**Kick-off: motorised PAR64 stage light**

Small repertory theatres hire lanterns from us and send someone up a ladder whenever one needs a new aim or colour. We need a moving-yoke stage light: a PAR64 lantern with a colour changer on it, panned and tilted from the desk. House electricians will look after it with hand tools.

**Business**
- 50 a year. Factory cost at most €1,500 each, with tooling paid off by the first year's 50.

**Light**
- PAR64 lamp, 203 mm across, GX16d base, 1,000 W at 230 V from the house dimmer. The whole unit draws 1,100 W at most.
- Lamp changed without tools. Its oval beam can be turned from outside.
- Eleven colours, first to last within 7 s. Clear opening at least 160 mm.
- With the changer off, the front takes the houses' 248 mm square colour frames.

**Movement**
- Pan at least 280°, tilt at least 210°, either full sweep within 18 s.
- Carries a further 0.5 kg accessory on the nose.
- The joints take 12 N m in pan and 10 N m in tilt.
- Holds its aim with the power off.
- Three desk signals of 0 to -10 V on a five-pin XLR. At switch-on it must know where it points, without a search.

**Hanging**
- From a 48 mm bar, on hook clamps with M10 bolts, with an M8 safety eye.
- At most 22 kg.
- Nothing that moves may reach more than 350 mm from the pan axis, or more than 900 mm from the mounting face.

**Safety**
- Indoor use, IP20.
- Lantern and colour changer each have a second means of holding.
- Large pieces of a burst lamp stay inside.

Materials, processes and suppliers are open.

**Design reasoning**

**What the head weighs on its axis**

I start with the head, because it sets the tilt drive. The lamp and its can are long and heavy at the back; the colour changer sits on the nose.

Eleven colours could go on a wheel. Eleven openings of 160 mm side by side need a pitch circle of 160 / sin(180°/11) = 568 mm, so the wheel is about 730 mm across. That cannot turn inside a 350 mm radius. A string of gels between two spools fits a case 300 mm wide. A 28 mm spool takes up 88 mm a turn, so 23.5 turns give ten steps of 207 mm, more than the case's 192 mm opening.

The can is 415 mm long. I put the tilt axis 106.5 mm behind its nose, where I estimate that scroller and lamp balance. An axis at the can's middle would lie 101 mm further back, and a head of about 5.1 kg would then pull with 5.1 × 9.81 × 0.101 = 5.1 N m. With the forward axis I allow 50 mm of imbalance, 2.5 N m, plus the accessory, its centre up to 80 mm in front of the scroller, 0.5 × 9.81 × 0.25 = 1.2 N m. Tilt needs 3.7 N m.

The cap's back edge sweeps 312 mm about this axis. The yoke's cross beam lies 350 mm away, which leaves 38 mm. The arms stand 312 mm apart, so the scroller's case passes between them with 6 mm a side, or 3.6 mm at the rivet heads.

**Drives that hold by themselves**

The aim must hold without power, so I choose worm gearmotors and need no brakes. One 24 V type, 12 rpm and 2 N m, serves pan and tilt, which helps the cost. Directly on the tilt axis it would be too weak, and it would block the cables that must pass there. Toothed belts solve both. In tilt, 14 to 40 teeth give 2 × 40/14 = 5.7 N m, say 5 after losses, at 25.2°/s. The large pulley's flanges are 67 mm across in a channel 69 mm wide inside, so the arm allows no larger one. In pan, 18 to 60 teeth give 6.7 N m, say 6 after losses, at 21.6°/s. Yoke and head, about 9.3 kg with a radius of gyration of at most 0.25 m, are 0.58 kg m²; reaching speed in 0.2 s takes 0.58 × 0.377 / 0.2 = 1.1 N m.

The colour motor gives 96 rpm. Gears of 44 and 18 teeth raise this to 235 rpm at the spool, so 23.5 turns take 6.0 s. A belt turns the second spindle equally, and a torsion spring between that spindle and its spool takes up the difference as the rolls change size.

The desk sends voltages, so I compare them with ten-turn potentiometers. These are absolute; incremental encoders would need the search that the brief forbids. Three equal servo boards do the work.

Pan and tilt each have two limit switches and then a solid stop. In pan, a finger meets a rubber-sleeved post 0.6 mm, about half a degree, after the end of travel.

**Mains through two turning joints**

Slip rings for the lamp's 4.4 A and the signals would cost more than travel of less than one turn deserves. Both axes get hollow shafts and torsion cable instead. The lamp cable is rated 180° a metre: 160° of pan over 950 mm is 168° a metre, and 120° of tilt over 685 mm is 175°. The pan shaft is 25 mm with an 18 mm bore, lined to 16. The lamp cable runs on the axis in 7.8 mm sleeving, which leaves a ring of 4.1 mm for the 4 mm scroller cable and three thinner ones. Mains then goes up one arm and low voltage up the other; only the tilt motor's lead crosses back.

The pan shaft turns in two 6005 bearings, 40 mm apart. A 100 N push at the tilt axis loads the nearer one with 100 × 462/40 = 1,160 N, against a static rating above 6 kN. Each tilt trunnion has one 6002.

**Sheet, spinning and bar**

Fifty a year will not pay for casting or moulding tools, so the structure is laser-cut and folded, with inside bends mostly of one sheet thickness. The base is 1.5 mm steel with welded sides and a 3 mm aluminium top plate. The yoke is aluminium, a third of steel's density: 2 mm channels closed by 1.5 mm covers, on 3 mm steel corner brackets.

A 25 × 10 mm steel bar lies inside the base's floor, with the M10 threads 280 mm apart. Hung up, the floor rests on the bar, so the bar's studs carry no weight. At 22 kg the bar sees 216 × 280/4 = 15,100 N mm over 417 mm³, or 36 MPa.

Barrel and cap are spun from 1.5 mm aluminium 3003. Drawing dies would do the same at many times the tool cost. Spinning asks for generous corners, here 3 mm inside, and it scatters. The two rims therefore stand 1 mm apart, and the latch's 5 mm pin drops into a 6.2 mm hole.

The barrel hangs between two 25 mm square tubes, bolted at the back and sliding at the front, 193 mm away. If it runs 200 K hotter than the tubes it grows 193 × 200 × 23e-6 = 0.9 mm; the slots give 1.05 mm each way. Pulleys, hubs, shafts and spacers are turned from bar or tube, with teeth hobbed or milled.

**Putting it together and opening it again**

The pan unit is built on the top plate and lowered into the base. The beam bolts to its shaft, then come the drive arm, the head and the idle arm, which closes the yoke. The tilt drive goes in from outside; a jack screw tightens its belt before the covers go on. The scroller comes last: its 248 mm plate slides into three clips, and a fourth closes the way in.

For a new lamp, a plunger knob frees the cap, which swings open through 170°. The holder pulls off, and the spring ring behind the lamp is squeezed out by its two ears. Three boards come out on a hatch with four screws. A new gel string means taking off the scroller's front, with 14 screws. Both jobs need only hexagon keys and, for the gel, a pin to hold the sprung spool, so upkeep with hand tools is met there.

**Check against the brief**

- Cost: not costed; parts, work and tooling spread over 50 units have to be priced against €1,500. One gearmotor type for two axes, one servo board used three times, folded sheet and spinning serve it.
- Power: to be measured. The lamp takes 1,000 W and the three motors at their limit 3.3 A × 24 V = 79 W, which leaves 21 W for fan, boards and losses.
- Lamp change and turning the beam: met. The ring leaves the lamp 0.55 mm of play, and an 84 mm opening in the cap gives access to the holder.
- Colours: met, eleven in 6.0 s at full speed, which leaves 1 s of the 7 for starting and slowing; the clear opening is 180 mm at the can's nose, against 160.
- 248 mm frames: the fit is met for a frame 1.5 mm thick, with 0.8 mm at either side. Without the scroller, some 2.5 kg, the head is tail-heavy by 2.5 × 9.81 × 0.143 = 3.5 N m more. With the 2.5 N m allowed for imbalance that makes 6.0 against 5, so tilting it then is missed. A weight as heavy as the scroller, secured by the scroller's wire, must then sit on the nose: 2.5 × 9.81 × 0.107 = 2.6 N m leaves 3.4. How it leaves the clips free for a frame has to be worked out.
- Travel: met, 320° and 240° against 280° and 210°, in 14.8 s and 9.5 s at full speed against 18 s.
- Accessory: met if the balance comes out within 50 mm; the tilt drive then carries it, 3.7 N m against 5. A plain front would give it no hold, so the scroller's front has four M4 nuts, 206 by 190 mm apart, for a plate 1.5 mm thick that carries the accessory, and an M5 nut for its safety wire. Four 8 mm spacers and M4 × 14 screws for the plate come in the box.
- Joint loads: missed in tilt, to be tested in pan. At 10 N m the tilt belt pulls 10 / 0.0318 = 314 N, but its two runs are set to 90 N each, so the slack run goes loose and may jump. Each must be set above 314 / 2 = 157 N, and in pan, where the pull is 12 / 0.0477 = 252 N, above 126 N; whether the belts and the motors' shafts bear that has to be worked out.
- Holding without power: to be tested. The belts come after the worms, so a broken belt frees its axis. That stays open: whether the solid stops can catch a freed head, or each axis needs a catch of its own, has to be worked out.
- Signals and known position: met. Three signals and their return need four of the five pins; pan, tilt and colours use 3.6, 2.2 and 7.5 of the potentiometers' ten turns.
- Clamps and safety eye: met. The steel bar has two M10 threads and one M8. Two hook clamps for the 48 mm bar, their M10 bolts and an M8 eye come in the box, about 1 kg together; the bolts reach 11.5 mm into the base, through floor and steel bar.
- Mass: estimates run from 17 to 19 kg, clamps and eye included, against 22; to be weighed.
- Reach: met without the accessory, 312 mm from the pan axis against 350 and about 810 mm from the mounting face against 900. The accessory's outline has still to be checked against both.
- IP20: missed. The cap's 84 mm opening admits the 12.5 mm probe. The lamp's wiring ends deep in porcelain, out of a finger's reach, but the enclosure as such does not comply. Mesh with 12 mm openings must close the cap, as a latched lid that opens by hand to turn the beam. The flat round the opening is only 5 mm wide, so the lid's hinge and latch have to be worked out. The rest is closed: a 19 mm mesh in the can's nose and a plain hole in the scroller's front would admit the probe too, so the nose has mesh with 12 mm openings and the scroller's front has slots 12 mm wide. They are 85% and 86% open, 73% together; light and heat are to be measured. The end of each side bar that no cable leaves by, 21 mm square, has a plug.
- Second holding: to be tested. Can and scroller each have a steel wire to the far side bar, but its anchors have yet to take a fall.
- Burst lamp: missed at the back, to be tested in front. A steel mesh with 12 mm openings closes the front, but the cap's 84 mm opening at the back has none. Glass can fall out there until the lid is on.

One more point is open: there is no emergency stop beyond the mains switch, up on the base. The buyer must be asked whether the drives need one within reach. And one hazard: a lost signal looks like a command of 0 V. With an end of the travel at 0 V the axis would drive there, which can strike someone on a ladder. Each servo board therefore stops its motor from 0 to -0.3 V, and that end of the travel lies at -0.5 V. A desk being switched off has still to be tested, since its signal crosses the travel on the way to 0 V. If the axes follow it, the servo boards must be changed to ignore so fast a fall.

The model below still lacks the cap's lid and the weight for the nose, and its belts are not yet set for the joint loads. I hold its release until all three, and the open points above, are settled.

design.py (build123d, millimetres) builds the pieces and their assembly, and ends with product, the parts list, where each made piece names the folder of its shop programs. Its other words: bodies: what moves as one, the first standing still; joins: how the copies of a body hold; joints: a tree, each at 0 in the pose drawn; holds_by: the pair that keeps a setting, or hand, or load; stops: copies that meet at the end of a range; couples: gears, screws, belts and cables; followers: pushed along until they touch; springs: their two ends; cables: drawn only; order: each copy with the way it comes from, and how far; show: about six seconds of the product at work; yearly: how many are made in a year; spec: the ratings, loads, sizes and flows of such a product; drives: what moves each axis; tools: tool points with their payload. Part 1 of 5:

FILE: design.py
"""Robocan Mk2: a PAR64 can with a colour scroller, in a yoke that pans and tilts."""
from math import acos, asin, atan2, cos, degrees, hypot, pi, radians, sin, sqrt, tan

from build123d import *


# ---------------------------------------------------------------- axes
PAN, TILT = -37, 7.5
PAN_TRAVEL, TILT_TRAVEL = 320, 240  # centred on the beam along +x, and on the beam straight up
COLOUR_TRAVEL = 23.5 * 360  # eleven frames; the gel's leaders add 3.5 turns at each end
TILT_Z = 556.5

# ---------------------------------------------------------------- shared sizes
THIN, SHEET, PLATE = 1.5, 2, 3  # sheet gauges; the inside bend radius is one thickness
CLEAR = {3: 3.4, 4: 4.5, 5: 5.5, 6: 6.6}
PITCH = {2: 0.4, 3: 0.5, 4: 0.7, 5: 0.8, 6: 1, 8: 1.25, 10: 1.5}
CLINCH_HOLE = {2: 4.2, 3: 4.2, 4: 5.4, 5: 6.4}
PILOT, TAPPING_CLEAR = 2.3, 3.6  # for 2.9 tapping screws; the clearance takes up the bends between two sheets
RIVET_HOLE = {3: 3.1, 4: 4.1}
LEAD = -0.5  # lead-in chamfer; in an outline a negative corner is a chamfer, a positive one a radius
SLIP = 0.04  # off a shaft where wheels slide on or it runs in a bush
RELIEF = 1.5  # slot beside a folded tab
BELT_PITCH, BELT_BACK, CORD_DEPTH = 5, 1.7, 0.57  # HTD 5M
BELT_W, SPOOL_BELT_W, BELT_PLAY = 15, 9, 0.5  # play: to each side
TEETH_W, SPOOL_TEETH_W = BELT_W + 2 * BELT_PLAY, SPOOL_BELT_W + 4 * BELT_PLAY
GROOVE_R, GROOVE_DEPTH, GROOVE_FLARE, TIP_R = 1.56, 2.16, 7, 0.48  # HTD 5M pulley groove: root radius, depth, flare of a flank, tip radius
FLANGE_T, FLANGE_SCREWS = 1, [(0, -6.4), (0, 6.4)]  # the tilt pulleys' second flanges, and the screws of the small one
MODULE, BACKLASH, GEAR_W, PINION_W, PINION_L = 1, 0.1, 5, 7, 14
PINION_TEETH, PAN_GEAR_TEETH, TILT_GEAR_TEETH, COLOUR_GEAR_TEETH = 18, 72, 60, 44
POT_PINION_TEETH, POT_GEAR_TEETH, POT_SHIFT = 15, 47, 0.3  # the colours take 7.5 of the potentiometer's ten turns; the shift avoids undercut
PAN_TEETH, TILT_TEETH, SPOOL_TEETH = (60, 18), (40, 14), 12
SMALL_SHAFT, MOTOR_SHAFT, SHAFT_FLAT = 6, 8, 0.5
KEY_W, KEY_Z, KEY_TOP, KEYWAY_TOP = 2, (5.5, 19.5), 4.8, 5  # DIN 6885 key 2 x 2 x 14 in the gearmotor's shaft
SPOOL_PULLEY_HUB, SPOOL_PULLEY_L, SPOOL_PULLEY_SCREW, MOTOR_PULLEY_SCREWS = 18, 19, 15.5, (5.5, 12)
GEARBOX_T, GEARBOX_HOLES = 36, [(x, y) for x in (-11.5, 11.5) for y in (-20, 20)]
TENSION = 3  # slot travel that tightens a belt
SHORT_PILLAR_L, LAMP_CABLE, SCROLLER_CABLE, BEND_R = 22, 6.5, 4, 3.2  # cables bend on 3.2 diameters
BUNDLE, GUIDE = 8, 10  # a clip that grips the three low-voltage cables, and one that only guides what turns in it
SLEEVING = (7, 7.8)  # bore and outside of the silicone-coated glass sleeving that the cables turn in
LINER_WALL, PAN_LINER_L, TILT_LINER_L = 1, 25, 30  # a flanged nylon bush in each mouth of the hollow shafts
POT_D, POT_L, POT_BUSH, POT_SHAFT_L, POT_HOLE = 22, 19, 8, 21, 10.3  # ten-turn potentiometer
POT_STAND, POT_REACH, POT_FOOT_PITCH = 32, 42, 11
SWITCH_T, SWITCH_H, SWITCH_TIP, SWITCH_PRESS = 6.4, 10, 14, 1  # V4 microswitch, from its base
SWITCH_HOLES, SWITCH_TAGS, TAG_L = [(-5 + x, 3) for x in (-4.75, 4.75)], (-12.5, -5, 2.5), 3.5
PIN_D, PIN_SEAT = 5, 4.98  # dowel pins, pressed in
BOARD_T, STANDOFF = 1.6, 8
SERVO_BOARD, SUPPLY_BOARD, BOARD_MARGIN = (90, 44), (100, 60), 4
SERVO_PLUGS, PLUG_H = {"motor": (26, 16), "supply": (5, 16), "fan": (-12, 16), "pot": (-26, 16)}, 10
SUPPLY_PLUGS = {"transformer": (-36, 0), "signal": (34, -21), "pan": (6, 23), "tilt": (-13, 23), "colour": (-32, 23), "lamp": (-20, -23)}

# ---------------------------------------------------------------- base
BASE_W, BASE_L, BASE_H = 280, 404, 129
DECK = BASE_H - PLATE  # underside of the top plate
SHELL_R, END_LIP, SIDE_LIP = 3, 38, 26  # lips
DRIVE_NOTCH = 52  # half the gap in the right lip that the pan drive passes
LIP_END, WELD_GAP = BASE_L / 2 - END_LIP - 0.5, 0.2
NEAR_SCREWS, SIDE_SCREWS = [(-125, -175), (-10, -175), (64, -186), (125, -186)], [(125, -62), (125, 62)]
END_SCREWS = NEAR_SCREWS + [(-x, -y) for x, y in NEAR_SCREWS]  # far edge
EDGE_SCREWS = END_SCREWS + SIDE_SCREWS + [(-x, y) for x, y in SIDE_SCREWS]  # left edge
GLAND_AT, LAMP_AT = (100, 98), (-79, 93)  # y, z on the left wall: mains lead, power lamp
GLAND_HOLE = 19  # PG11
PANEL_Z, FUSE_Y, ROCKER_Y, INLET_Y, SIGNAL_Y = 70, -110, -150, 100, 150  # right wall
XLR_HOLE, XLR_SCREWS = 24, [(-9.5, 12), (9.5, -12)]  # cut-out of a D-size XLR chassis socket
INLET_HOLE, INLET_SCREWS = (27.5, 31.5), [(-18, 0), (18, 0)]  # cut-out of an IEC 60320 C14 inlet with fuse drawer
HANGER, HANGER_THREADS, HANGER_STUDS, EYE_Y = (25, 390, 10), (-140, 140), (-110, 110), 80  # M10 for hook clamps, M8 for a safety eye
HANGER_CLIPS, HANGER_GUIDE = (62, 45), -170  # the bundle's clip, the lamp cable's, and a guide of its service loop
FLOOR_GUIDES = [((96, -128), (-1, 0)), ((-106, -81), (-1, 0)), ((-98, 8), (-1, 0))]  # two for the lamp cable's loop and one for the bundle's: stud, and the side that the cable is on
TRANSFORMER_AT, TERMINAL_AT, EARTH_AT = (-64, -114), (-75, 100), (-55, 135)  # on the floor
HATCH, HATCH_OPENING, HATCH_Z = (252, 112), (216, 96), 63  # in the far wall; it carries the boards
HATCH_SCREWS, HATCH_EARTH = [(x, z) for x in (-118, 118) for z in (-38, 38)], (60, -39)
SUPPLY_AT, SERVO_AT = (52, 0), [(-30, 0), (-82, 0)]  # on the hatch
LOCK_WASHER_T = 0.5
TERMINAL_PITCH = 12

# ---------------------------------------------------------------- pan joint, heights above the floor
HUB_D, HUB_TOP, HUB_BODY_D, HUB_FOOT = 96, 151, 64, 88
PAN_BEARING, PAN_BEARING_Z = (25, 47, 12), (88, 128)  # 6005
HUB_SCREWS_R, RETAINER_SCREWS_R, FLANGE_SCREWS_R = 40, 28, 21
YOKE_Z = 154
PAN_SHAFT_END, PAN_BORE, PAN_FLAT, PAN_SPIGOT = 35.5, 18, 11, SHEET + PLATE
PAN_GEAR_Z, PAN_FINGER_Z, PAN_NUT_Z, PAN_TEETH_Z = 75, 69.5, 48, 45
PAN_CENTRES = 96.7  # belt 400-5M
BRACKET_SCREWS = [(x, y) for x in (69, 129) for y in (-38, 38)]
BRACKET_X, BRACKET_W, BRACKET_Z = (63, 135), 98, 40
POST_R, POST_ANGLE, STRIKER_R = 75, -58, 62.5
POST_D, POST_SLEEVE, POST_GAP = 10, 1, 0.6  # even with the sleeve crushed, the plungers keep 1 mm of their travel
PILLARS, PILLAR_L, PILLAR_FLATS = [(90.5, 16.5), (67, -53.5)], 50, 7  # along and across the line to the post
PAN_POT_ANGLE, DECK_EARTH = 46, (87, -5)

# ---------------------------------------------------------------- yoke
ARM_Y, ARM_W, ARM_T, ARM_TOP = 156, 76, 66, 602
ARM_UP, ARM_DOWN = ARM_TOP - TILT_Z, YOKE_Z - TILT_Z  # the arm's ends from the tilt axis
CHANNEL_W, CHANNEL_LIP = ARM_W - 2 * THIN, 18
COVER_SCREW_Y, COVER_SCREW_Z = 10, [185 + 80 * k - TILT_Z for k in range(5)]
BEAM_H, BEAM_W, BEAM_LIP = 52, CHANNEL_W - 2 * SHEET, 14
BEAM_SCREW_Y, BEAM_SCREW_IN = [68 * k for k in range(-2, 3)], 7.5
YOKE_EARTH_Y, FLANGE_PLATE, BEAM_CLIPS = 70, (60, 100), [(10, -100), (-10, 100), (-10.4, 58)]  # clips: the bundle's, the lamp cable's and its sleeve's
LID_SCREWS = [(x, 6.5) for x in (-26, 26)]  # across, and above the lid
CORNER_RIVETS = [(x, y) for x in (-20, 20) for y in (-16, -30)]  # from the arm's face
CORNER_SCREWS, CORNER_WAY = [(x, z) for x in (-21, 21) for z in (17, 38)], (22, 27)  # above the beam's floor
# across the arm, from its inner face outward
TILT_BEARING, TILT_HOUSING_D, TILT_HOUSING_T, TILT_SCREWS_R = (15, 32, 9), 54, 11, 21.5  # 6002
TILT_WHEELS_Y, TILT_GEAR_Y, TILT_NUT_Y = 5, 13.5, 30  # the belt runs next to the arm's face, close to the bearing
TILT_TEETH_Y = TILT_WHEELS_Y + FLANGE_T
TILT_PIN_R, TILT_PLUNGER_R, TILT_SWITCH_ANGLE, TILT_STANDOFF = 20, 28.5, 15, 4
# x and z from the tilt axis
TILT_MOTOR = (-5, -249.1)  # belt 635-5M
TILT_PILLARS = [(-21.5, -286.4), (1.5, -286.4), (-26, -214), (26, -214), (-4, -214)]
JACK_GAP, JACK_W, JACK_FOOT, JACK_RIVETS, JACK_SCREW_L = 12, 16, 33, (13, 25), 16  # an angle above the last pillar, whose screw pushes the motor down
ARM_CLIP, ARM_EARTH = (-20, -299), (0, -344)  # the stud's head lies behind the beam's lid
ARM_GUIDE, COVER_EARTH = (10.4, -75), (22, 30)  # flush studs: for the upper clip's pillar, and in the cover's lower end
TRUNNION_BORE, TRUNNION_FLAT, TRUNNION_END, TRUNNION_SCREWS = 10, 6.5, 40, (-17, 17)

# ---------------------------------------------------------------- head, x along the beam from the tilt axis
BAR, BAR_Y, BAR_X = 25, 138, (-141, 82)
BOSS_X, BEAD_X, BOSS_ANGLE = -126, 67, 14
RIVET_NUT_HOLE, RIVET_NUT_HEAD, RIVET_NUT_L, BAR_SPACER_L = 7, 1, 8, 9  # M5 rivet nut
SPIGOT_D, SPIGOT_L, SLIDE_SLOT = 7.9, 2.5, (10, 8)  # the barrel's front slides on two spigots as it warms
WAVE_T, WIDE_WASHER_T, SPRING_WASHER_T = 0.5, 1.2, 1.2  # under the bars' screws
CAN_WIRE_X, CAN_WIRE_ANGLE, SCROLLER_WIRE_X, BAR_EARTH_X = 30, -55, 48, -100  # anchors of the two safety wires and an earth screw, on the far bar's inner face
BAR_CABLE_Y = (119.2, 131)  # a cable's middle in its side bar: where it has turned out of the trunnion, and in the bush
BARREL_R, NECK_R, BAND_R, BEAD_R, RIM_R = 97.5, 100, 106, 103, 114
NOSE_X, RIM_X, BACK_X, NOSE_R = 106.5, -171, -308.5, 90
CAP_R, CAP_BAND_R, DOME_R, FOCUS_HOLE = 98, 102.5, 93, 84
VENT, VENT_X, VENT_ANGLES = (22, 12), -222, [side + a for side in (0, 180) for a in (-60, -30, 0, 30, 60)]
KNOB_X, KNOB_D, KNOB_T, CAP_GLAND_ANGLE = -185, 19, 5.5, 20
KNOB_NECK, KNOB_PIN, KNOB_STROKE, KNOB_THREAD = (13, 9), 5, 6, (8, 0.75)  # mini indexing plunger, M8 x 0.75
RIM_GAP, CATCH_HOLE = 1, 6.2  # room for the scatter of two spun, coated rims, so that the pin always drops in
CAP_TERMINAL, CAP_TERMINAL_ANGLE, CAP_TERMINAL_WEB, CAP_POLES = (26, 20, 14), 28, 7, (-8.5, 8.5)  # porcelain block in the dome, beside the gland
CAP_ENTRY_Z, CAP_ENTRY_END, SHEATH_END = 6, 3, -15  # a wire's entry in the block: its height, and its floor from the middle; the sheath runs on past the gland
LEAD_CLIP, LEAD_CLIP_X, LEAD_CLIP_ANGLE = 5, -215, -78  # for the lamp holder's leads
EARTH_ANGLE, CAP_EARTH_X, BARREL_EARTH_X = -70, -192, -130
GUARD_X, GUARD_RIVET_X, GUARD_T = 49, 38, 1
CLIP_W, CLIP_X, CLIP_RIVET_X, CLIP_RIVETS = 38, (83, 96), 88, (-10, 10)
CLIP_GAP, PAD_T = 0.8, 1  # silicone pads in the upper and lower clip squeeze the scroller's plate
STRAP_W, STRAP_RIVET_X, STRAP_RIVETS = 27, -157, (-8.5, 8.5)
NOTCH_W, CAP_NOTCH_R = STRAP_W + 1, BAND_R - 0.5  # the cap's rim passes under the catch's strap
RIM_SLOT, RIM_SLOT_R, RIM_FLAT_R = (STRAP_W + 3, 3), BAND_R + SHEET / 2, RIM_R - 1.5  # strap and hinge pass through the barrel's rim; the flat clears the open leaf
HINGE_X, HINGE_D, KNUCKLE_BORE, KNUCKLE_W, KNUCKLE_PLAY = -176, 4, 4.2, 7, 0.3
LEAF_W, LEAF_RIVET_X, LEAF_SLOPE, CAP_SWING = 40, -194.5, 15, 170  # the cap's leaf
BUFFER_X, BUFFER_D, BUFFER_H, BUFFER_STUD = -123, 20, 30, (6, 10)  # under the barrel: the open cap lands on it with 210 N, and swings on 10 degrees at most
LAMP_R, LAMP_X, LAMP_BASE_X = 101.5, (-146.5, -158.3), -265.5  # PAR64
THROAT_R, THROAT_SLOPE, LAMP_PLAY = 102.2, 35, 0.55  # the lamp passes it; the ring springs out behind it and leaves the lamp free to turn
RING_WIRE, RING_SIDES, RING_BEND, EAR_BEND, EAR_ANGLE, EAR_L = 4, 10, 12, 8, 42, 20
FRAME, FRAME_CORNER, FRAME_SCREWS = 248, 12, [(y, z) for y in (-103, 103) for z in (-95, 95)]

# ---------------------------------------------------------------- scroller, from the middle of the aperture
SCROLLER_X, CASE_T, CASE_W, BEVEL, CASE_TOP, CASE_BOTTOM = 143, 54, 300, 16, 117, -186
APERTURE, FRONT_W, FRONT_OPEN = 192, 264, 236
FRONT_SLOT, ACCESSORY_WIRE = (12, 39), (50, -150)  # slots too narrow for a 12.5 mm probe; the nut for the accessory's safety wire
FRONT_SCREWS = [(y, 82 - 80 * k) for y in (-126, 126) for k in range(4)]
SHELF_Z, SHELF_LIPS, SHELF_SCREWS = -110, (13, 14.5), [(y, -119.5) for y in (-83, -31, 31, 83)]
TAB_Y, TAB_W, TAB_SCREW_X = 78, 20, 18
PLUG_AT, BOTTOM_SCREWS = (-88, -156), [(y, -176) for y in (-45, 85)]
SPOOL_Y, SPOOL_D, SPOOL_Z, GEL_W = 122.5, 28, -100.5, 208  # belt 550-5M
BUSH_D, BUSH_FLANGE, SPINDLE_Z, CLIP_GROOVE_Z = 9, 1.5, (-151, 122), -108.4
CAP_PLUG, CAP_HUB, SPINDLE_ANGLE = 8, 7, 25
COLOUR_GEAR_Z, SPOOL_PULLEY_Z, COLOUR_MOTOR_Z = -129, -131.5, -148
COLOUR_MOTOR_HOLES, COLOUR_BRACKET_SCREWS = [(x, y) for x in (-9, 9) for y in (9, -24)], [(y, -160) for y in (5, -20)]
MESH_SLIDE = 4  # the colour motor slides this far out of mesh, to wind the gel by hand
WIND_KEY, WIND_DEPTH, PARK_R, PARK_HOLE = 3, 4, 10, 2.5  # hexagon socket in a spindle's top; a pin through the top holds the sprung spool wound up
COLOUR_BOARD_Y, SHELF_WAY = -27, (8, (-16, -60))  # the hole for the potentiometer's lead
FAN, FAN_T, FAN_WAY, FAN_X, FAN_HOLES = 40, 10, 35, THIN / 2, [(x, y) for x in (-16, 16) for y in (-16, 16)]  # under the shelf
INLET_SLOTS, SAFETY_AT, EYE_T, CLIP_WASHER_T = [(8 * k, -150) for k in range(-5, 6)], (120, -142), 1.5, 0.6  # in the back wall
SPRING_WIRE, SPRING_R, SPRING_COILS, SPRING_PITCH, SPRING_LEG, SPRING_BEND = 1, 7, 30, 1.1, 5, 2
COLLAR_L = 8


# ================================================================ sketch helpers
def polar(r, angle):
    return r * cos(radians(angle)), r * sin(radians(angle))


def swung(point, angle):
    return polar(hypot(*point[:2]), degrees(atan2(point[1], point[0])) + angle)


def ring_of(r, count, start=0):
    return [polar(r, start + 360 * k / count) for k in range(count)]


def eased(points, closed=True):
    """Each corner as (start, middle of its arc or None, end)."""
    out = []
    for k, corner in enumerate(points):
        here, size = Vector(corner[:2]), corner[2] if len(corner) > 2 else 0
        if not size or not closed and k in (0, len(points) - 1):
            out.append((here, None, here))
            continue
        back, on = ((Vector(points[j % len(points)][:2]) - here).normalized() for j in (k - 1, k + 1))
        half = acos(back.dot(on)) / 2
        run = size / tan(half) if size > 0 else -size
        middle = here + (back + on).normalized() * (size / sin(half) - size) if size > 0 else None
        out.append((here + back * run, middle, here + on * run))
    return out


def outline(points):
    """A face through corners (x, y) or (x, y, radius)."""
    corners, edges = eased(points), []
    for (a, middle, b), (following, _, _) in zip(corners, corners[1:] + corners[:1]):
        if a != b:
            edges.append(Edge.make_three_point_arc(a, middle, b) if middle is not None else Edge.make_line(a, b))
        if b != following:
            edges.append(Edge.make_line(b, following))
    face = Face(Wire(edges))
    return face if face.normal_at().Z > 0 else -face


def strip(points, t, r=None):
    """The section of a folded sheet: one face runs through points, the metal lies to its left; r is the inside radius."""
    near, far = [], []
    for k, point in enumerate(points):
        here = Vector(point[:2])
        ways = [(Vector(points[j + 1][:2]) - Vector(points[j][:2])).normalized() for j in (k - 1, k) if 0 <= j < len(points) - 1]
        left = [Vector(-way.Y, way.X) for way in ways]
        across = here + (left[0] + left[-1]) * (t / (1 + left[0].dot(left[-1])))
        inside = point[2] if len(point) > 2 else r or t
        radii = (0, 0) if len(ways) == 1 else (inside + t, inside) if ways[0].cross(ways[1]).Z > 0 else (inside, inside + t)
        near.append((here.X, here.Y, radii[0]))
        far.append((across.X, across.Y, radii[1]))
    return outline(near + far[::-1])


def place(point, z=(0, 0, 1), x=None):
    return Location(Plane(origin=point, x_dir=x, z_dir=z) if x else Plane(origin=point, z_dir=z))


def radial(x, angle, r, aside=0):
    """On the can at x, pointing outward at an angle from +y toward +z."""
    return Rot(angle, 0, 0) * place((x, r, aside), (0, 1, 0), (1, 0, 0))


def holes(d, spots, plane=Plane.XY, depth=6):
    with Locations(*[plane * Pos(*spot) if isinstance(spot, tuple) else spot for spot in spots]):
        Hole(d / 2, depth)


def slots(length, width, spots, plane=Plane.XY, depth=6, angle=0):
    ends = outline([(x * length / 2, y * width / 2, width / 2) for x, y in ((1, 1), (-1, 1), (-1, -1), (1, -1))])
    for spot in spots:
        extrude((plane * Pos(*spot) if isinstance(spot, tuple) else spot) * Rot(0, 0, angle) * ends, depth, both=True, mode=Mode.SUBTRACT)


def blind_threads(d, depth, places):
    """Tapped holes: the thread, three pitches of core hole and the drill's point."""
    core, floor = (d - PITCH[d]) / 2, depth + 3 * PITCH[d]
    cut = Solid.revolve(Plane.XZ * outline([(0, 0), (d / 2, 0), (d / 2, -depth), (core, -depth), (core, -floor), (0, -floor - 0.6 * core)]), 360, Axis.Z)
    with Locations(*places):
        add(cut, mode=Mode.SUBTRACT)


def set_screw_hole(d, z, reach):
    """Tapped from +x into the bore."""
    with Locations(place((reach / 2, 0, z), (1, 0, 0))):
        Cylinder(d / 2, reach, mode=Mode.SUBTRACT)


def slab(x, y, z, mode=Mode.ADD):
    with Locations((sum(x) / 2, sum(y) / 2, sum(z) / 2)):
        Box(abs(x[1] - x[0]), abs(y[1] - y[0]), abs(z[1] - z[0]), mode=mode)


def turn(profile):
    revolve(Plane.XZ * outline(profile), Axis.Z)


def groove(z, width, d):
    revolve(Plane.XZ * outline([(d / 2, z), (d, z), (d, z + width), (d / 2, z + width)]), Axis.Z, mode=Mode.SUBTRACT)


def sleeve(bore, outside, length, edge=LEAD):
    return [(bore / 2, 0, edge), (outside / 2, 0, edge), (outside / 2, length, edge), (bore / 2, length, edge)]


def sag(half_width, r):
    """How far a flat face stands off the inside of a curved wall."""
    return r - sqrt(r * r - half_width * half_width)


def bends(corners, r):
    """The arc at each corner of a way through space: its start, middle and end, each with its heading."""
    ways = [(b - a).normalized() for a, b in zip(corners, corners[1:])]
    arcs = []
    for corner, before, after in zip(corners[1:], ways, ways[1:]):
        half = radians(before.get_angle(after)) / 2
        middle = corner + (after - before) * (r * tan(half / 2) / cos(half) / 2)
        arcs.append([(corner - before * r * tan(half), before), (middle, (before + after).normalized()), (corner + after * r * tan(half), after)])
    return arcs


def board_holes(size):
    return [(x * (size[0] / 2 - BOARD_MARGIN), y * (size[1] / 2 - BOARD_MARGIN)) for x in (-1, 1) for y in (-1, 1)]


def front_view(y=0):
    """Sketch x and y are the piece's x and z."""
    return Plane.XZ.offset(-y)


def side_view(x=0):
    """Sketch x and y are the piece's y and z."""
    return Plane.YZ.offset(x)


# ================================================================ gears and pulleys
def pulley_r(teeth):
    return teeth * BELT_PITCH / (2 * pi) - CORD_DEPTH


def tip_r(teeth, shift=0):
    return MODULE * (teeth / 2 + 1 + shift)


def centres(teeth):
    return MODULE * (teeth + PINION_TEETH) / 2


def cut_gear_teeth(teeth, width, shift):
    """Involute teeth of 20 degrees from z = 0, one of them on +x."""
    pitch, pressure = MODULE * teeth / 2, radians(20)
    base, root, tip = pitch * cos(pressure), pitch - (1.25 - shift) * MODULE, tip_r(teeth, shift) + 0.1
    start = max(base, root + 0.2)

    def flank(r, side):
        roll = acos(min(base / r, 1))
        half = (MODULE * (pi / 2 + 2 * shift * tan(pressure)) - BACKLASH) / (2 * pitch) + tan(pressure) - pressure - tan(roll) + roll
        return Vector(polar(r, side * (180 / teeth - degrees(half))))

    edges = [Edge.make_three_point_arc(flank(tip, -1), (tip, 0), flank(tip, 1))]
    feet = [Vector(root, side * 0.3 * MODULE) for side in (-1, 1)]
    for side, foot in zip((-1, 1), feet):
        edges += [Edge.make_three_point_arc(*(flank(r, side) for r in (start, pitch, tip))), Edge.make_line(foot, flank(start, side))]
    gap = Face(Wire(edges + [Edge.make_line(*feet)]))
    with PolarLocations(0, teeth, 180 / teeth):
        add(Solid.extrude(gap, (0, 0, width)), mode=Mode.SUBTRACT)


def groove_flank(teeth):
    """The +y side of the groove on +x: where the flank leaves the root's arc, and the start, middle and end of the tip's radius."""
    centre = Vector(pulley_r(teeth) - GROOVE_DEPTH + GROOVE_R, 0)
    along, across = Vector(polar(1, GROOVE_FLARE)), Vector(polar(1, GROOVE_FLARE + 90))
    foot, reach = centre + across * (GROOVE_R + TIP_R), pulley_r(teeth) + 0.01 - TIP_R
    tip = foot + along * (sqrt(foot.dot(along) ** 2 - foot.length ** 2 + reach ** 2) - foot.dot(along))
    return centre + across * GROOVE_R, *(tip + spoke.normalized() * TIP_R for spoke in (-across, tip.normalized() - across, tip))


def cut_belt_grooves(teeth, width):
    sides = [[Vector(point.X, side * point.Y) for point in groove_flank(teeth)] for side in (-1, 1)]
    edges = [Edge.make_three_point_arc(sides[0][0], (pulley_r(teeth) - GROOVE_DEPTH, 0), sides[1][0]), Edge.make_line(sides[0][-1] * 1.1, sides[1][-1] * 1.1)]
    for root, *tip in sides:
        edges += [Edge.make_line(root, tip[0]), Edge.make_three_point_arc(*tip), Edge.make_line(tip[-1], tip[-1] * 1.1)]
    with PolarLocations(0, teeth):
        add(Solid.extrude(Face(Wire(edges)), (0, 0, width)), mode=Mode.SUBTRACT)


def gear_blank(teeth, bore, width, hub, length, shift=0):
    return [(bore / 2, 0, LEAD), (tip_r(teeth, shift), 0), (tip_r(teeth, shift), width), (hub / 2, width), (hub / 2, length, LEAD), (bore / 2, length, LEAD)]


def flanged(teeth, width):
    """A pulley's toothed rim and the flange at its end."""
    r = pulley_r(teeth)
    return [(r, 0), (r, width), (round(r) + 2.5, width)]


def motor_pulley_blank(teeth):
    """It has no hub: a key drives it, and two set screws lie over the key, below the floor of one groove."""
    rim, length = flanged(teeth, TEETH_W), TEETH_W + PULLEY_FLANGE
    return [(MOTOR_SHAFT / 2, 0, LEAD), *rim, (rim[-1][0], length, LEAD), (MOTOR_SHAFT / 2, length, LEAD)]


PINION_HUB, PINION_SCREW = 15, 10.5
PINION = gear_blank(PINION_TEETH, SMALL_SHAFT, PINION_W, PINION_HUB, PINION_L)
COLOUR_GEAR_HUB, COLOUR_GEAR_L, COLOUR_GEAR_SCREW, POT_PINION_HUB = 16, 10.5, 7.8, 13
COLOUR_GEAR = gear_blank(COLOUR_GEAR_TEETH, SMALL_SHAFT, GEAR_W, COLOUR_GEAR_HUB, COLOUR_GEAR_L)
POT_GEAR = gear_blank(POT_GEAR_TEETH, SMALL_SHAFT, GEAR_W, COLOUR_GEAR_HUB, COLOUR_GEAR_L, -POT_SHIFT)
POT_PINION = gear_blank(POT_PINION_TEETH, SMALL_SHAFT, PINION_W, POT_PINION_HUB, PINION_L, POT_SHIFT)
PAN_GEAR_HUB, PAN_GEAR_SCREW = 38, 8.5
PAN_GEAR = [(12.5, -2.5, LEAD), (17, -2.5, LEAD), (17, 0), (tip_r(PAN_GEAR_TEETH), 0), (tip_r(PAN_GEAR_TEETH), GEAR_W), (PAN_GEAR_HUB / 2, GEAR_W),
            (PAN_GEAR_HUB / 2, 12, LEAD), (15, 12), (15, HUB_FOOT - PAN_GEAR_Z), (12.5, HUB_FOOT - PAN_GEAR_Z, LEAD)]
TILT_GEAR_HUB, TILT_GEAR_SCREW = 26, 11
TILT_GEAR_FOOT = TILT_WHEELS_Y + PLATE - TILT_GEAR_Y  # on the finger
TILT_GEAR = [(7.5, TILT_GEAR_FOOT, LEAD), (11, TILT_GEAR_FOOT, LEAD), (11, 0), *gear_blank(TILT_GEAR_TEETH, 15, GEAR_W, TILT_GEAR_HUB, TILT_NUT_Y - TILT_GEAR_Y)[1:]]
PULLEY_FLANGE, PAN_PULLEY_HUB, PAN_PULLEY_SCREW = 2, 40, 20.3
PAN_PULLEY = [(12.5, PAN_NUT_Z - PAN_TEETH_Z, LEAD), (40, PAN_NUT_Z - PAN_TEETH_Z), (40, -PULLEY_FLANGE, LEAD), (49.5, -PULLEY_FLANGE, LEAD), (49.5, 0), *flanged(PAN_TEETH[0], TEETH_W)[:2],
              (PAN_PULLEY_HUB / 2, TEETH_W), (PAN_PULLEY_HUB / 2, PAN_FINGER_Z - PAN_TEETH_Z, LEAD), (12.5, PAN_FINGER_Z - PAN_TEETH_Z, LEAD)]  # dished for the lock nut
TILT_PULLEY_HUB, TILT_PULLEY_SCREW, TILT_PULLEY_L, TILT_FLANGE_R = 30, 20.8, TILT_NUT_Y - TILT_TEETH_Y, 33.5
TILT_PULLEY = [(7.5, 0, LEAD), *flanged(TILT_TEETH[0], TEETH_W), (TILT_FLANGE_R, TEETH_W + THIN), (TILT_PULLEY_HUB / 2, TEETH_W + THIN), (TILT_PULLEY_HUB / 2, TILT_PULLEY_L, LEAD), (7.5, TILT_PULLEY_L, LEAD)]
PAN_MOTOR_PULLEY, TILT_MOTOR_PULLEY = motor_pulley_blank(PAN_TEETH[1]), motor_pulley_blank(TILT_TEETH[1])
SPOOL_PULLEY = [(SMALL_SHAFT / 2, 0, LEAD), *flanged(SPOOL_TEETH, SPOOL_TEETH_W), (11.5, SPOOL_TEETH_W + 1), (SPOOL_PULLEY_HUB / 2, SPOOL_TEETH_W + 1),
                (SPOOL_PULLEY_HUB / 2, SPOOL_PULLEY_L, LEAD), (SMALL_SHAFT / 2, SPOOL_PULLEY_L, LEAD)]


def gear(blank, teeth, width, screw, screw_z, hub, shift=0):
    with BuildPart() as part:
        turn(blank)
        cut_gear_teeth(teeth, width, shift)
        set_screw_hole(screw, screw_z, hub / 2)
    return part.part


def pulley(blank, teeth, width, screw_z, hub):
    with BuildPart() as part:
        turn(blank)
        cut_belt_grooves(teeth, width)
        set_screw_hole(4, screw_z, hub / 2)
    return part.part


def keyed_pulley(blank, teeth, flange_screws=()):
    with BuildPart() as part:
        turn(blank)
        cut_belt_grooves(teeth, TEETH_W)
        slab((0, KEYWAY_TOP), (-KEY_W / 2, KEY_W / 2), (0, TEETH_W + PULLEY_FLANGE), Mode.SUBTRACT)
        for z in MOTOR_PULLEY_SCREWS:
            set_screw_hole(3, z, pulley_r(teeth))
        for at in flange_screws:
            blind_threads(2, 6, [place((*at, 0), (0, 0, -1))])
    return part.part


def make_pinion():
    return gear(PINION, PINION_TEETH, PINION_W, 3, PINION_SCREW, PINION_HUB)


def make_colour_gear():
    return gear(COLOUR_GEAR, COLOUR_GEAR_TEETH, GEAR_W, 3, COLOUR_GEAR_SCREW, COLOUR_GEAR_HUB)


def make_pot_pinion():
    return gear(POT_PINION, POT_PINION_TEETH, PINION_W, 3, PINION_SCREW, POT_PINION_HUB, POT_SHIFT)


def make_pot_gear():
    return gear(POT_GEAR, POT_GEAR_TEETH, GEAR_W, 3, COLOUR_GEAR_SCREW, COLOUR_GEAR_HUB, -POT_SHIFT)


def make_pan_gear():
    return gear(PAN_GEAR, PAN_GEAR_TEETH, GEAR_W, 4, PAN_GEAR_SCREW, PAN_GEAR_HUB)


def make_tilt_gear():
    return gear(TILT_GEAR, TILT_GEAR_TEETH, GEAR_W, 4, TILT_GEAR_SCREW, TILT_GEAR_HUB)


def make_pan_pulley():
    return pulley(PAN_PULLEY, PAN_TEETH[0], TEETH_W, PAN_PULLEY_SCREW, PAN_PULLEY_HUB)


def make_tilt_pulley():
    return pulley(TILT_PULLEY, TILT_TEETH[0], TEETH_W, TILT_PULLEY_SCREW, TILT_PULLEY_HUB)


def make_pan_motor_pulley():
    return keyed_pulley(PAN_MOTOR_PULLEY, PAN_TEETH[1])


def make_tilt_motor_pulley():
    return keyed_pulley(TILT_MOTOR_PULLEY, TILT_TEETH[1], FLANGE_SCREWS)


def make_spool_pulley():
    return pulley(SPOOL_PULLEY, SPOOL_TEETH, SPOOL_TEETH_W, SPOOL_PULLEY_SCREW, SPOOL_PULLEY_HUB)


def make_tilt_flange():
    """The lock nut clamps it between the tilt pulley and the trunnion's spacer."""
    with BuildPart() as part:
        Cylinder(TILT_FLANGE_R, FLANGE_T, align=(Align.CENTER, Align.CENTER, Align.MIN))
        holes(TILT_BEARING[0] + 0.2, [(0, 0)])
    return part.part


def make_motor_flange():
    """Screwed to the open end of the tilt motor's pulley; its notch passes the key."""
    with BuildPart() as part:
        Cylinder(flanged(TILT_TEETH[1], TEETH_W)[-1][0], FLANGE_T, align=(Align.CENTER, Align.CENTER, Align.MIN))
        holes(MOTOR_SHAFT + 0.3, [(0, 0)])
        slab((0, KEYWAY_TOP + 0.3), (-KEY_W / 2 - 0.3, KEY_W / 2 + 0.3), (0, FLANGE_T), Mode.SUBTRACT)
        holes(2.3, FLANGE_SCREWS)
    return part.part


# ================================================================ base
HATCH_STANDOFFS = [(x + u, y + v) for (x, y), size in [(SUPPLY_AT, SUPPLY_BOARD), *((at, SERVO_BOARD[::-1]) for at in SERVO_AT)] for u, v in board_holes(size)]
TERMINAL_STUDS = [(TERMINAL_AT[0] + side * 2 * TERMINAL_PITCH, TERMINAL_AT[1]) for side in (-1, 1)]
POT_FOOT_HOLES = [(POT_REACH, side * POT_FOOT_PITCH / 2) for side in (-1, 1)]
PAN_POT_SCREWS = [swung((centres(PAN_GEAR_TEETH) + POT_REACH, side * POT_FOOT_PITCH / 2), PAN_POT_ANGLE) for side in (-1, 1)]


def make_base_shell():
    """Floor, near and far wall in one, with lips folded in."""
    y = BASE_L / 2
    with BuildPart() as part:
        extrude(Plane.YZ * strip([(END_LIP - y, DECK), (-y, DECK), (-y, 0), (y, 0), (y, DECK), (y - END_LIP, DECK)], THIN, SHELL_R), BASE_W / 2, both=True)
        holes(CLINCH_HOLE[4], END_SCREWS, Plane.XY.offset(DECK))
        for d, spots in ((3, TERMINAL_STUDS), (4, [EARTH_AT, *(at for at, _ in FLOOR_GUIDES)]), (5, [(0, v) for v in HANGER_STUDS]), (6, [TRANSFORMER_AT])):
            holes(d, spots)
        holes(11, [(0, v) for v in (*HANGER_THREADS, EYE_Y)])
        far_wall = front_view(y).shift_origin((0, y, HATCH_Z))
        holes(CLINCH_HOLE[4], HATCH_SCREWS, far_wall)
        with BuildSketch(far_wall):
            RectangleRounded(*HATCH_OPENING, 3)
        extrude(amount=THIN, mode=Mode.SUBTRACT)
    return part.part


def make_board_hatch():
    """Comes off with the three boards on it, so that they can be trimmed or changed with the yoke in place."""
    with BuildPart() as part:
        with BuildSketch():
            RectangleRounded(*HATCH, 4)
        extrude(amount=THIN)
        holes(CLEAR[4], HATCH_SCREWS)
        holes(CLINCH_HOLE[3], HATCH_STANDOFFS)
        holes(4, [HATCH_EARTH])
    return part.part


def base_side(side, lips):
    """A side wall, TIG welded into the shell and ground flush. lips: from and to along y."""
    x, y, top, bend = side * BASE_W / 2, BASE_L / 2 - THIN - WELD_GAP, DECK - THIN - WELD_GAP, SHELL_R + THIN
    path = [(x, DECK - 2 * bend), (x, DECK), (x - side * SIDE_LIP, DECK)]
    extrude(side_view(x) * outline([(-y, THIN, SHELL_R), (y, THIN, SHELL_R), (y, top, SHELL_R), (-y, top, SHELL_R)]), -side * THIN)
    for start, end in lips:
        slab((x, x - side * THIN), (start - RELIEF, end + RELIEF), (DECK - bend - 1, DECK), Mode.SUBTRACT)
        extrude(front_view(start) * strip(path[::side], THIN, SHELL_R), end - start, dir=(0, 1, 0))
    holes(CLINCH_HOLE[4], [(side * u, v) for u, v in SIDE_SCREWS], Plane.XY.offset(DECK))


def make_base_left_side():
    with BuildPart() as part:
        base_side(-1, [(-LIP_END, LIP_END)])
        holes(GLAND_HOLE, [GLAND_AT], side_view(-BASE_W / 2))
        holes(8.2, [LAMP_AT], side_view(-BASE_W / 2))
    return part.part


def make_base_right_side():
    with BuildPart() as part:
        base_side(1, [(-LIP_END, -DRIVE_NOTCH), (DRIVE_NOTCH, LIP_END)])
        panel = side_view(BASE_W / 2).shift_origin((BASE_W / 2, 0, PANEL_Z))
        holes(12.2, [(FUSE_Y, 0)], panel)
        holes(XLR_HOLE, [(SIGNAL_Y, 0)], panel)
        holes(PILOT, [(SIGNAL_Y + u, v) for u, v in XLR_SCREWS] + [(INLET_Y + u, v) for u, v in INLET_SCREWS], panel)
        with BuildSketch(panel):
            with Locations((INLET_Y, 0)):
                RectangleRounded(*INLET_HOLE, 1)
            with Locations((ROCKER_Y, 0)):
                Rectangle(19.2, 12.9)
        extrude(amount=-THIN, mode=Mode.SUBTRACT)
    return part.part


def make_top_plate():
    with BuildPart() as part:
        with BuildSketch():
            RectangleRounded(BASE_W - 2, BASE_L - 2, 2)
            Circle(HUB_BODY_D / 2 + 0.15, mode=Mode.SUBTRACT)
        extrude(amount=PLATE)
        holes(CLEAR[3], PAN_POT_SCREWS)
        holes(CLEAR[4], EDGE_SCREWS + [DECK_EARTH] + [swung(at, POST_ANGLE) for at in PILLARS])
        slots(CLEAR[4] + TENSION, CLEAR[4], BRACKET_SCREWS)  # under their heads, so that the belt is tightened from outside
        holes(CLEAR[5], ring_of(HUB_SCREWS_R, 4))
        holes(CLEAR[6], [polar(POST_R, POST_ANGLE)])
    return part.part


def make_hanging_bar():
    with BuildPart() as part:
        Box(*HANGER, align=(Align.CENTER, Align.CENTER, Align.MIN))
        for d, along in ((10, HANGER_THREADS), (8, [EYE_Y]), (4, [*HANGER_CLIPS, HANGER_GUIDE]), (CLEAR[5], HANGER_STUDS)):
            holes(d, [(0, y) for y in along], depth=HANGER[2])
    return part.part


def bare_board(size):
    with BuildPart() as part:
        with BuildSketch():
            RectangleRounded(*size, 2)
        extrude(amount=BOARD_T)
        holes(3.2, board_holes(size))
    return part.part


def make_servo_board():
    return bare_board(SERVO_BOARD)


def make_supply_board():
    return bare_board(SUPPLY_BOARD)


# ================================================================ pan joint
SEAT_TOP = PAN_BEARING_Z[1] + PAN_BEARING[2]
PAN_HOUSING = [(r, z - HUB_FOOT, *edge) for r, z, *edge in [
    (PAN_BEARING[1] / 2, HUB_FOOT, LEAD), (HUB_BODY_D / 2, HUB_FOOT, LEAD), (HUB_BODY_D / 2, BASE_H), (HUB_D / 2, BASE_H, LEAD), (HUB_D / 2, HUB_TOP, LEAD),
    (32, HUB_TOP, LEAD), (32, SEAT_TOP + 4), (21, SEAT_TOP + 4, LEAD), (21, SEAT_TOP), (PAN_BEARING[1] / 2, SEAT_TOP)]]
PAN_THREAD = (0, PAN_NUT_Z + 1 - PAN_SHAFT_END)  # M25 x 1.5
PAN_SHAFT = [(r, z - PAN_SHAFT_END, *edge) for r, z, *edge in [
    (PAN_BORE / 2, PAN_SHAFT_END, LEAD), (12.5, PAN_SHAFT_END, -1), (12.5, SEAT_TOP), (15, SEAT_TOP), (15, YOKE_Z - 8),
    (30, YOKE_Z - 8, LEAD), (30, YOKE_Z, LEAD), (12, YOKE_Z), (12, YOKE_Z + PAN_SPIGOT, LEAD), (PAN_BORE / 2, YOKE_Z + PAN_SPIGOT, LEAD)]]
PAN_WHEEL_SEAT = (PAN_THREAD[1], HUB_FOOT - PAN_SHAFT_END - PAN_THREAD[1], PAN_BEARING[0] - SLIP)  # place, length, diameter
PAN_LINING_L = YOKE_Z + PAN_SPIGOT - PAN_SHAFT_END - 2 * PAN_LINER_L  # a nylon tube between the two liners
PAN_FLAT_L = HUB_FOOT - 1.5 - PAN_SHAFT_END
FINGER_ANGLE = POST_ANGLE + 180  # of the shaft's flat and the finger, in the yoke
SPACER_L = PAN_BEARING_Z[1] - PAN_BEARING_Z[0] - PAN_BEARING[2]
OUTER_SPACER, INNER_SPACER = sleeve(42, 46.9, SPACER_L), sleeve(25.1, 30, SPACER_L)
SWITCH_PLATE_Z = DECK - PILLAR_L - SHEET
SLEEVE_L = 7
POST_L = DECK - SWITCH_PLATE_Z + SLEEVE_L
STOP_POST = [(0, 0), (POST_D / 2, 0, LEAD), (POST_D / 2, SLEEVE_L + SHEET), (7, SLEEVE_L + SHEET, LEAD), (7, POST_L, LEAD), (0, POST_L)]
FLANK = SWITCH_TIP - SWITCH_PRESS
STRIKER_END = polar(STRIKER_R, 180 - PAN_TRAVEL / 2)  # at the end of travel, along and across the line to the post
PAN_SWITCH = Pos(STRIKER_END[0], STRIKER_END[1] - PIN_D / 2 - FLANK)  # one of the pair, from that line; the other is turned over it
TILT_SWITCH = Rot(0, 0, TILT_SWITCH_ANGLE) * Pos(TILT_PLUNGER_R, 0) * Rot(0, 180, 0)


def switch_holes(switch):
    """The fixing holes of a pair of limit switches."""
    return [(at.X, side * at.Y) for at in ((switch * Pos(*hole)).position for hole in SWITCH_HOLES) for side in (-1, 1)]


def make_pan_housing():
    with BuildPart() as part:
        turn(PAN_HOUSING)
        blind_threads(5, 11, [place((*at, BASE_H - HUB_FOOT), (0, 0, -1)) for at in ring_of(HUB_SCREWS_R, 4)])
        blind_threads(4, 10, [place((*at, 0), (0, 0, -1)) for at in ring_of(RETAINER_SCREWS_R, 4)])
    return part.part

def make_pan_shaft():
    with BuildPart() as part:
        turn(PAN_SHAFT)
        groove(*PAN_WHEEL_SEAT)
        slab((PAN_FLAT, 15), (-10, 10), (0, PAN_FLAT_L), Mode.SUBTRACT)
        holes(6, ring_of(FLANGE_SCREWS_R, 4, 45 - FINGER_ANGLE), Plane.XY.offset(YOKE_Z - PAN_SHAFT_END), 9)
    return part.part


def turned(profile):
    with BuildPart() as part:
        turn(profile)
    return part.part


def make_outer_spacer():
    return turned(OUTER_SPACER)


def make_inner_spacer():
    return turned(INNER_SPACER)


def make_bearing_retainer():
    with BuildPart() as part:
        with BuildSketch():
            Circle(HUB_BODY_D / 2 + 1.5)
            Circle(21, mode=Mode.SUBTRACT)
        extrude(amount=SHEET)
        holes(CLEAR[4], ring_of(RETAINER_SCREWS_R, 4))
    return part.part


def finger(flank, travel, hub, bore, flat, strikers=()):
    """A stop finger along +x. flank: one side of it as it lies at the end of travel, along and across the line to the stop."""
    side = [(*swung(point, travel / 2 - 180), *point[2:]) for point in flank]
    with BuildPart() as part:
        with BuildSketch() as blank:
            add(outline([(0, 0)] + side + [(x, -y, *r) for x, y, *r in side[::-1]]))
            Circle(hub)
            fillet([v for v in blank.vertices() if abs(hypot(v.X, v.Y) - hub) < 0.01], 1)
        extrude(amount=PLATE)
        with BuildSketch():
            Circle(bore / 2 + 0.1)
            split(bisect_by=Plane.YZ.offset(flat + 0.1), keep=Keep.BOTTOM)
        extrude(amount=PLATE, mode=Mode.SUBTRACT)
        for r in strikers:
            holes(PIN_SEAT, [(r, 0)])
    return part.part


def make_pan_finger():
    """It passes under the switches and meets only the post; its pin presses their plungers."""
    face = POST_D / 2 + POST_SLEEVE + POST_GAP
    return finger([(12, -7), (40, face, 30), (POST_R + 2, face, 1)], PAN_TRAVEL, 18, 25, PAN_FLAT, [STRIKER_R])


def make_tilt_finger():
    face = PIN_D / 2 + 0.4
    pusher = [(*swung((r, FLANK), TILT_SWITCH_ANGLE), 0.5) for r in (22.3, TILT_PLUNGER_R + 2)]
    return finger([(10, face), (22.3, face, 0.5), *pusher, (*polar(33.3, 52), 5)], TILT_TRAVEL, 12, 15, TRUNNION_FLAT)


def make_stop_post():
    with BuildPart() as part:
        turn(STOP_POST)
        blind_threads(6, 12, [Pos(0, 0, POST_L)])
    return part.part


def make_switch_plate():
    with BuildPart() as part:
        extrude(outline([(42, -15, 3), (42, 15, 3), (72, 15, 5), (97, 27, 8), (98, 8, 8), (72, -63, 6), (57, -58, 6), (70, -15, 3)]), SHEET)
        holes(CLEAR[4], PILLARS)
        holes(POST_D + 0.2, [(POST_R, 0)])
        holes(2, switch_holes(PAN_SWITCH))
    return part.part


def make_pan_motor_bracket():
    """Its origin is under the motor's shaft."""
    y, height = BRACKET_W / 2, DECK - BRACKET_Z
    with BuildPart() as part:
        extrude(side_view(BRACKET_X[0] - PAN_CENTRES) * strip([(-31, height), (-y, height), (-y, 0), (y, 0), (y, height), (31, height)], SHEET), BRACKET_X[1] - BRACKET_X[0])
        holes(CLINCH_HOLE[4], [(u - PAN_CENTRES, v) for u, v in BRACKET_SCREWS], Plane.XY.offset(height))
        holes(CLEAR[4], GEARBOX_HOLES)
        holes(14, [(0, 0)])
    return part.part


def make_potentiometer_bracket():
    """Its foot lies on z = 0, and the potentiometer on the z axis."""
    riser = POT_REACH - 12
    with BuildPart() as part:
        extrude(Plane.XZ * strip([(-10, POT_STAND - SHEET), (riser, POT_STAND - SHEET), (riser, 0), (POT_REACH + 6, 0)], SHEET), 11, both=True)
        holes(POT_HOLE, [(0, 0)], Plane.XY.offset(POT_STAND))
        holes(CLINCH_HOLE[3], POT_FOOT_HOLES)
    return part.part


# ================================================================ yoke
def beam_screw_holes(z):
    for side in (-1, 1):
        holes(PILOT, [(y, z) for y in BEAM_SCREW_Y], side_view(side * BEAM_W / 2), 3)


def make_beam_floor():
    x = BEAM_W / 2
    with BuildPart() as part:
        extrude(Plane.XZ * strip([(-x, BEAM_LIP), (-x, 0), (x, 0), (x, BEAM_LIP)], SHEET), ARM_Y, both=True)
        holes(24.2, [(0, 0)])
        holes(CLEAR[6], ring_of(FLANGE_SCREWS_R, 4, 45))
        holes(RIVET_HOLE[4], [(u, side * (ARM_Y + v)) for u, v in CORNER_RIVETS for side in (-1, 1)])
        holes(CLEAR[4], [(0, YOKE_EARTH_Y), *BEAM_CLIPS])
        beam_screw_holes(BEAM_SCREW_IN)
    return part.part


def make_flange_plate():
    """Clamps the beam's thin floor on the shaft's flange, right up to its bends."""
    with BuildPart() as part:
        with BuildSketch():
            RectangleRounded(*FLANGE_PLATE, 5)
        extrude(amount=PLATE)
        holes(24.2, [(0, 0)])
        holes(CLEAR[6], ring_of(FLANGE_SCREWS_R, 4, 45))
    return part.part


def make_beam_lid():
    """Its top face is z = 0."""
    x, bend = BEAM_W / 2, 2 * SHEET
    with BuildPart() as part:
        extrude(Plane.XZ * strip([(x, -BEAM_LIP), (x, 0), (-x, 0), (-x, -BEAM_LIP)], SHEET), ARM_Y - bend, both=True)
        extrude(Plane.YZ * strip([(-ARM_Y, 11), (-ARM_Y, -SHEET), (ARM_Y, -SHEET), (ARM_Y, 11)], SHEET), x - bend, both=True)
        beam_screw_holes(-BEAM_SCREW_IN)
        for side in (-1, 1):
            holes(CLEAR[3], LID_SCREWS, front_view(side * ARM_Y), 3)
    return part.part


BEAM_SIDE_SCREWS = [(y, side * (BEAM_H / 2 - BEAM_SCREW_IN)) for y in BEAM_SCREW_Y for side in (-1, 1)]


def make_beam_side():
    with BuildPart() as part:
        Box(2 * ARM_Y - 0.6, BEAM_H, SHEET, align=(Align.CENTER, Align.CENTER, Align.MIN))
        holes(TAPPING_CLEAR, BEAM_SIDE_SCREWS)
    return part.part


def make_corner_bracket():
    with BuildPart() as part:
        extrude(Plane.YZ * strip([(-39, 0), (0, 0), (0, 46)], PLATE), 29, both=True)
        holes(RIVET_HOLE[4], CORNER_RIVETS)
        holes(CLINCH_HOLE[5], CORNER_SCREWS, Plane.XZ)
        holes(CORNER_WAY[0], [(0, CORNER_WAY[1])], Plane.XZ)
    return part.part


ARM_FOOT = ARM_DOWN + SHEET  # the beam's floor, from the tilt axis
TILT_SWITCH_HOLES = [(across, -down) for down, across in switch_holes(TILT_SWITCH)]
TILT_POT_SCREWS = [(side * POT_FOOT_PITCH / 2, -centres(TILT_GEAR_TEETH) - POT_REACH) for side in (-1, 1)]
TILT_MOTOR_SCREWS = [(TILT_MOTOR[0] + x, TILT_MOTOR[1] + z) for x, z in GEARBOX_HOLES]
JACK_AT, JACK_H = (TILT_PILLARS[-1][0], TILT_PILLARS[-1][1] + JACK_GAP), TILT_TEETH_Y + TEETH_W / 2 - SHEET  # its screw is in line with the belt
COUNTERSINK = 9  # for M4, ISO 10642


def arm_channel():
    """An arm's inner half. The origin is where the tilt axis meets its inner face; +y is outward."""
    x = CHANNEL_W / 2
    extrude(Plane.XY.offset(ARM_FOOT) * strip([(-x, CHANNEL_LIP), (-x, 0), (x, 0), (x, CHANNEL_LIP)], SHEET), ARM_UP - SHEET - ARM_FOOT)
    holes(28, [(0, 0)], Plane.XZ)
    holes(CLEAR[4], ring_of(TILT_SCREWS_R, 4, 45), Plane.XZ)
    holes(CLEAR[5], [(u, ARM_FOOT + v) for u, v in CORNER_SCREWS], Plane.XZ)
    holes(CORNER_WAY[0], [(0, ARM_FOOT + CORNER_WAY[1])], Plane.XZ)
    holes(CLINCH_HOLE[3], [(u, ARM_DOWN + BEAM_H + v) for u, v in LID_SCREWS], Plane.XZ)
    for side in (-1, 1):
        holes(3, [(COVER_SCREW_Y, z) for z in COVER_SCREW_Z], side_view(side * x), 3)  # tapped: the screws end at the lip, clear of the belt


def make_drive_arm():
    with BuildPart() as part:
        arm_channel()
        slots(CLEAR[4] + TENSION, CLEAR[4], TILT_PILLARS, Plane.XZ, angle=90)
        holes(4, [ARM_EARTH, ARM_GUIDE], Plane.XZ)
        holes(RIVET_HOLE[4], [(JACK_AT[0], JACK_AT[1] + z) for z in JACK_RIVETS], Plane.XZ)
    return part.part


def make_idle_arm():
    with BuildPart() as part:
        arm_channel()
        holes(CLEAR[3], TILT_POT_SCREWS, Plane.XZ)
        holes(PIN_D + 0.2, [(0, -TILT_PIN_R)], Plane.XZ)
        holes(CLINCH_HOLE[2], TILT_SWITCH_HOLES, Plane.XZ)
    return part.part
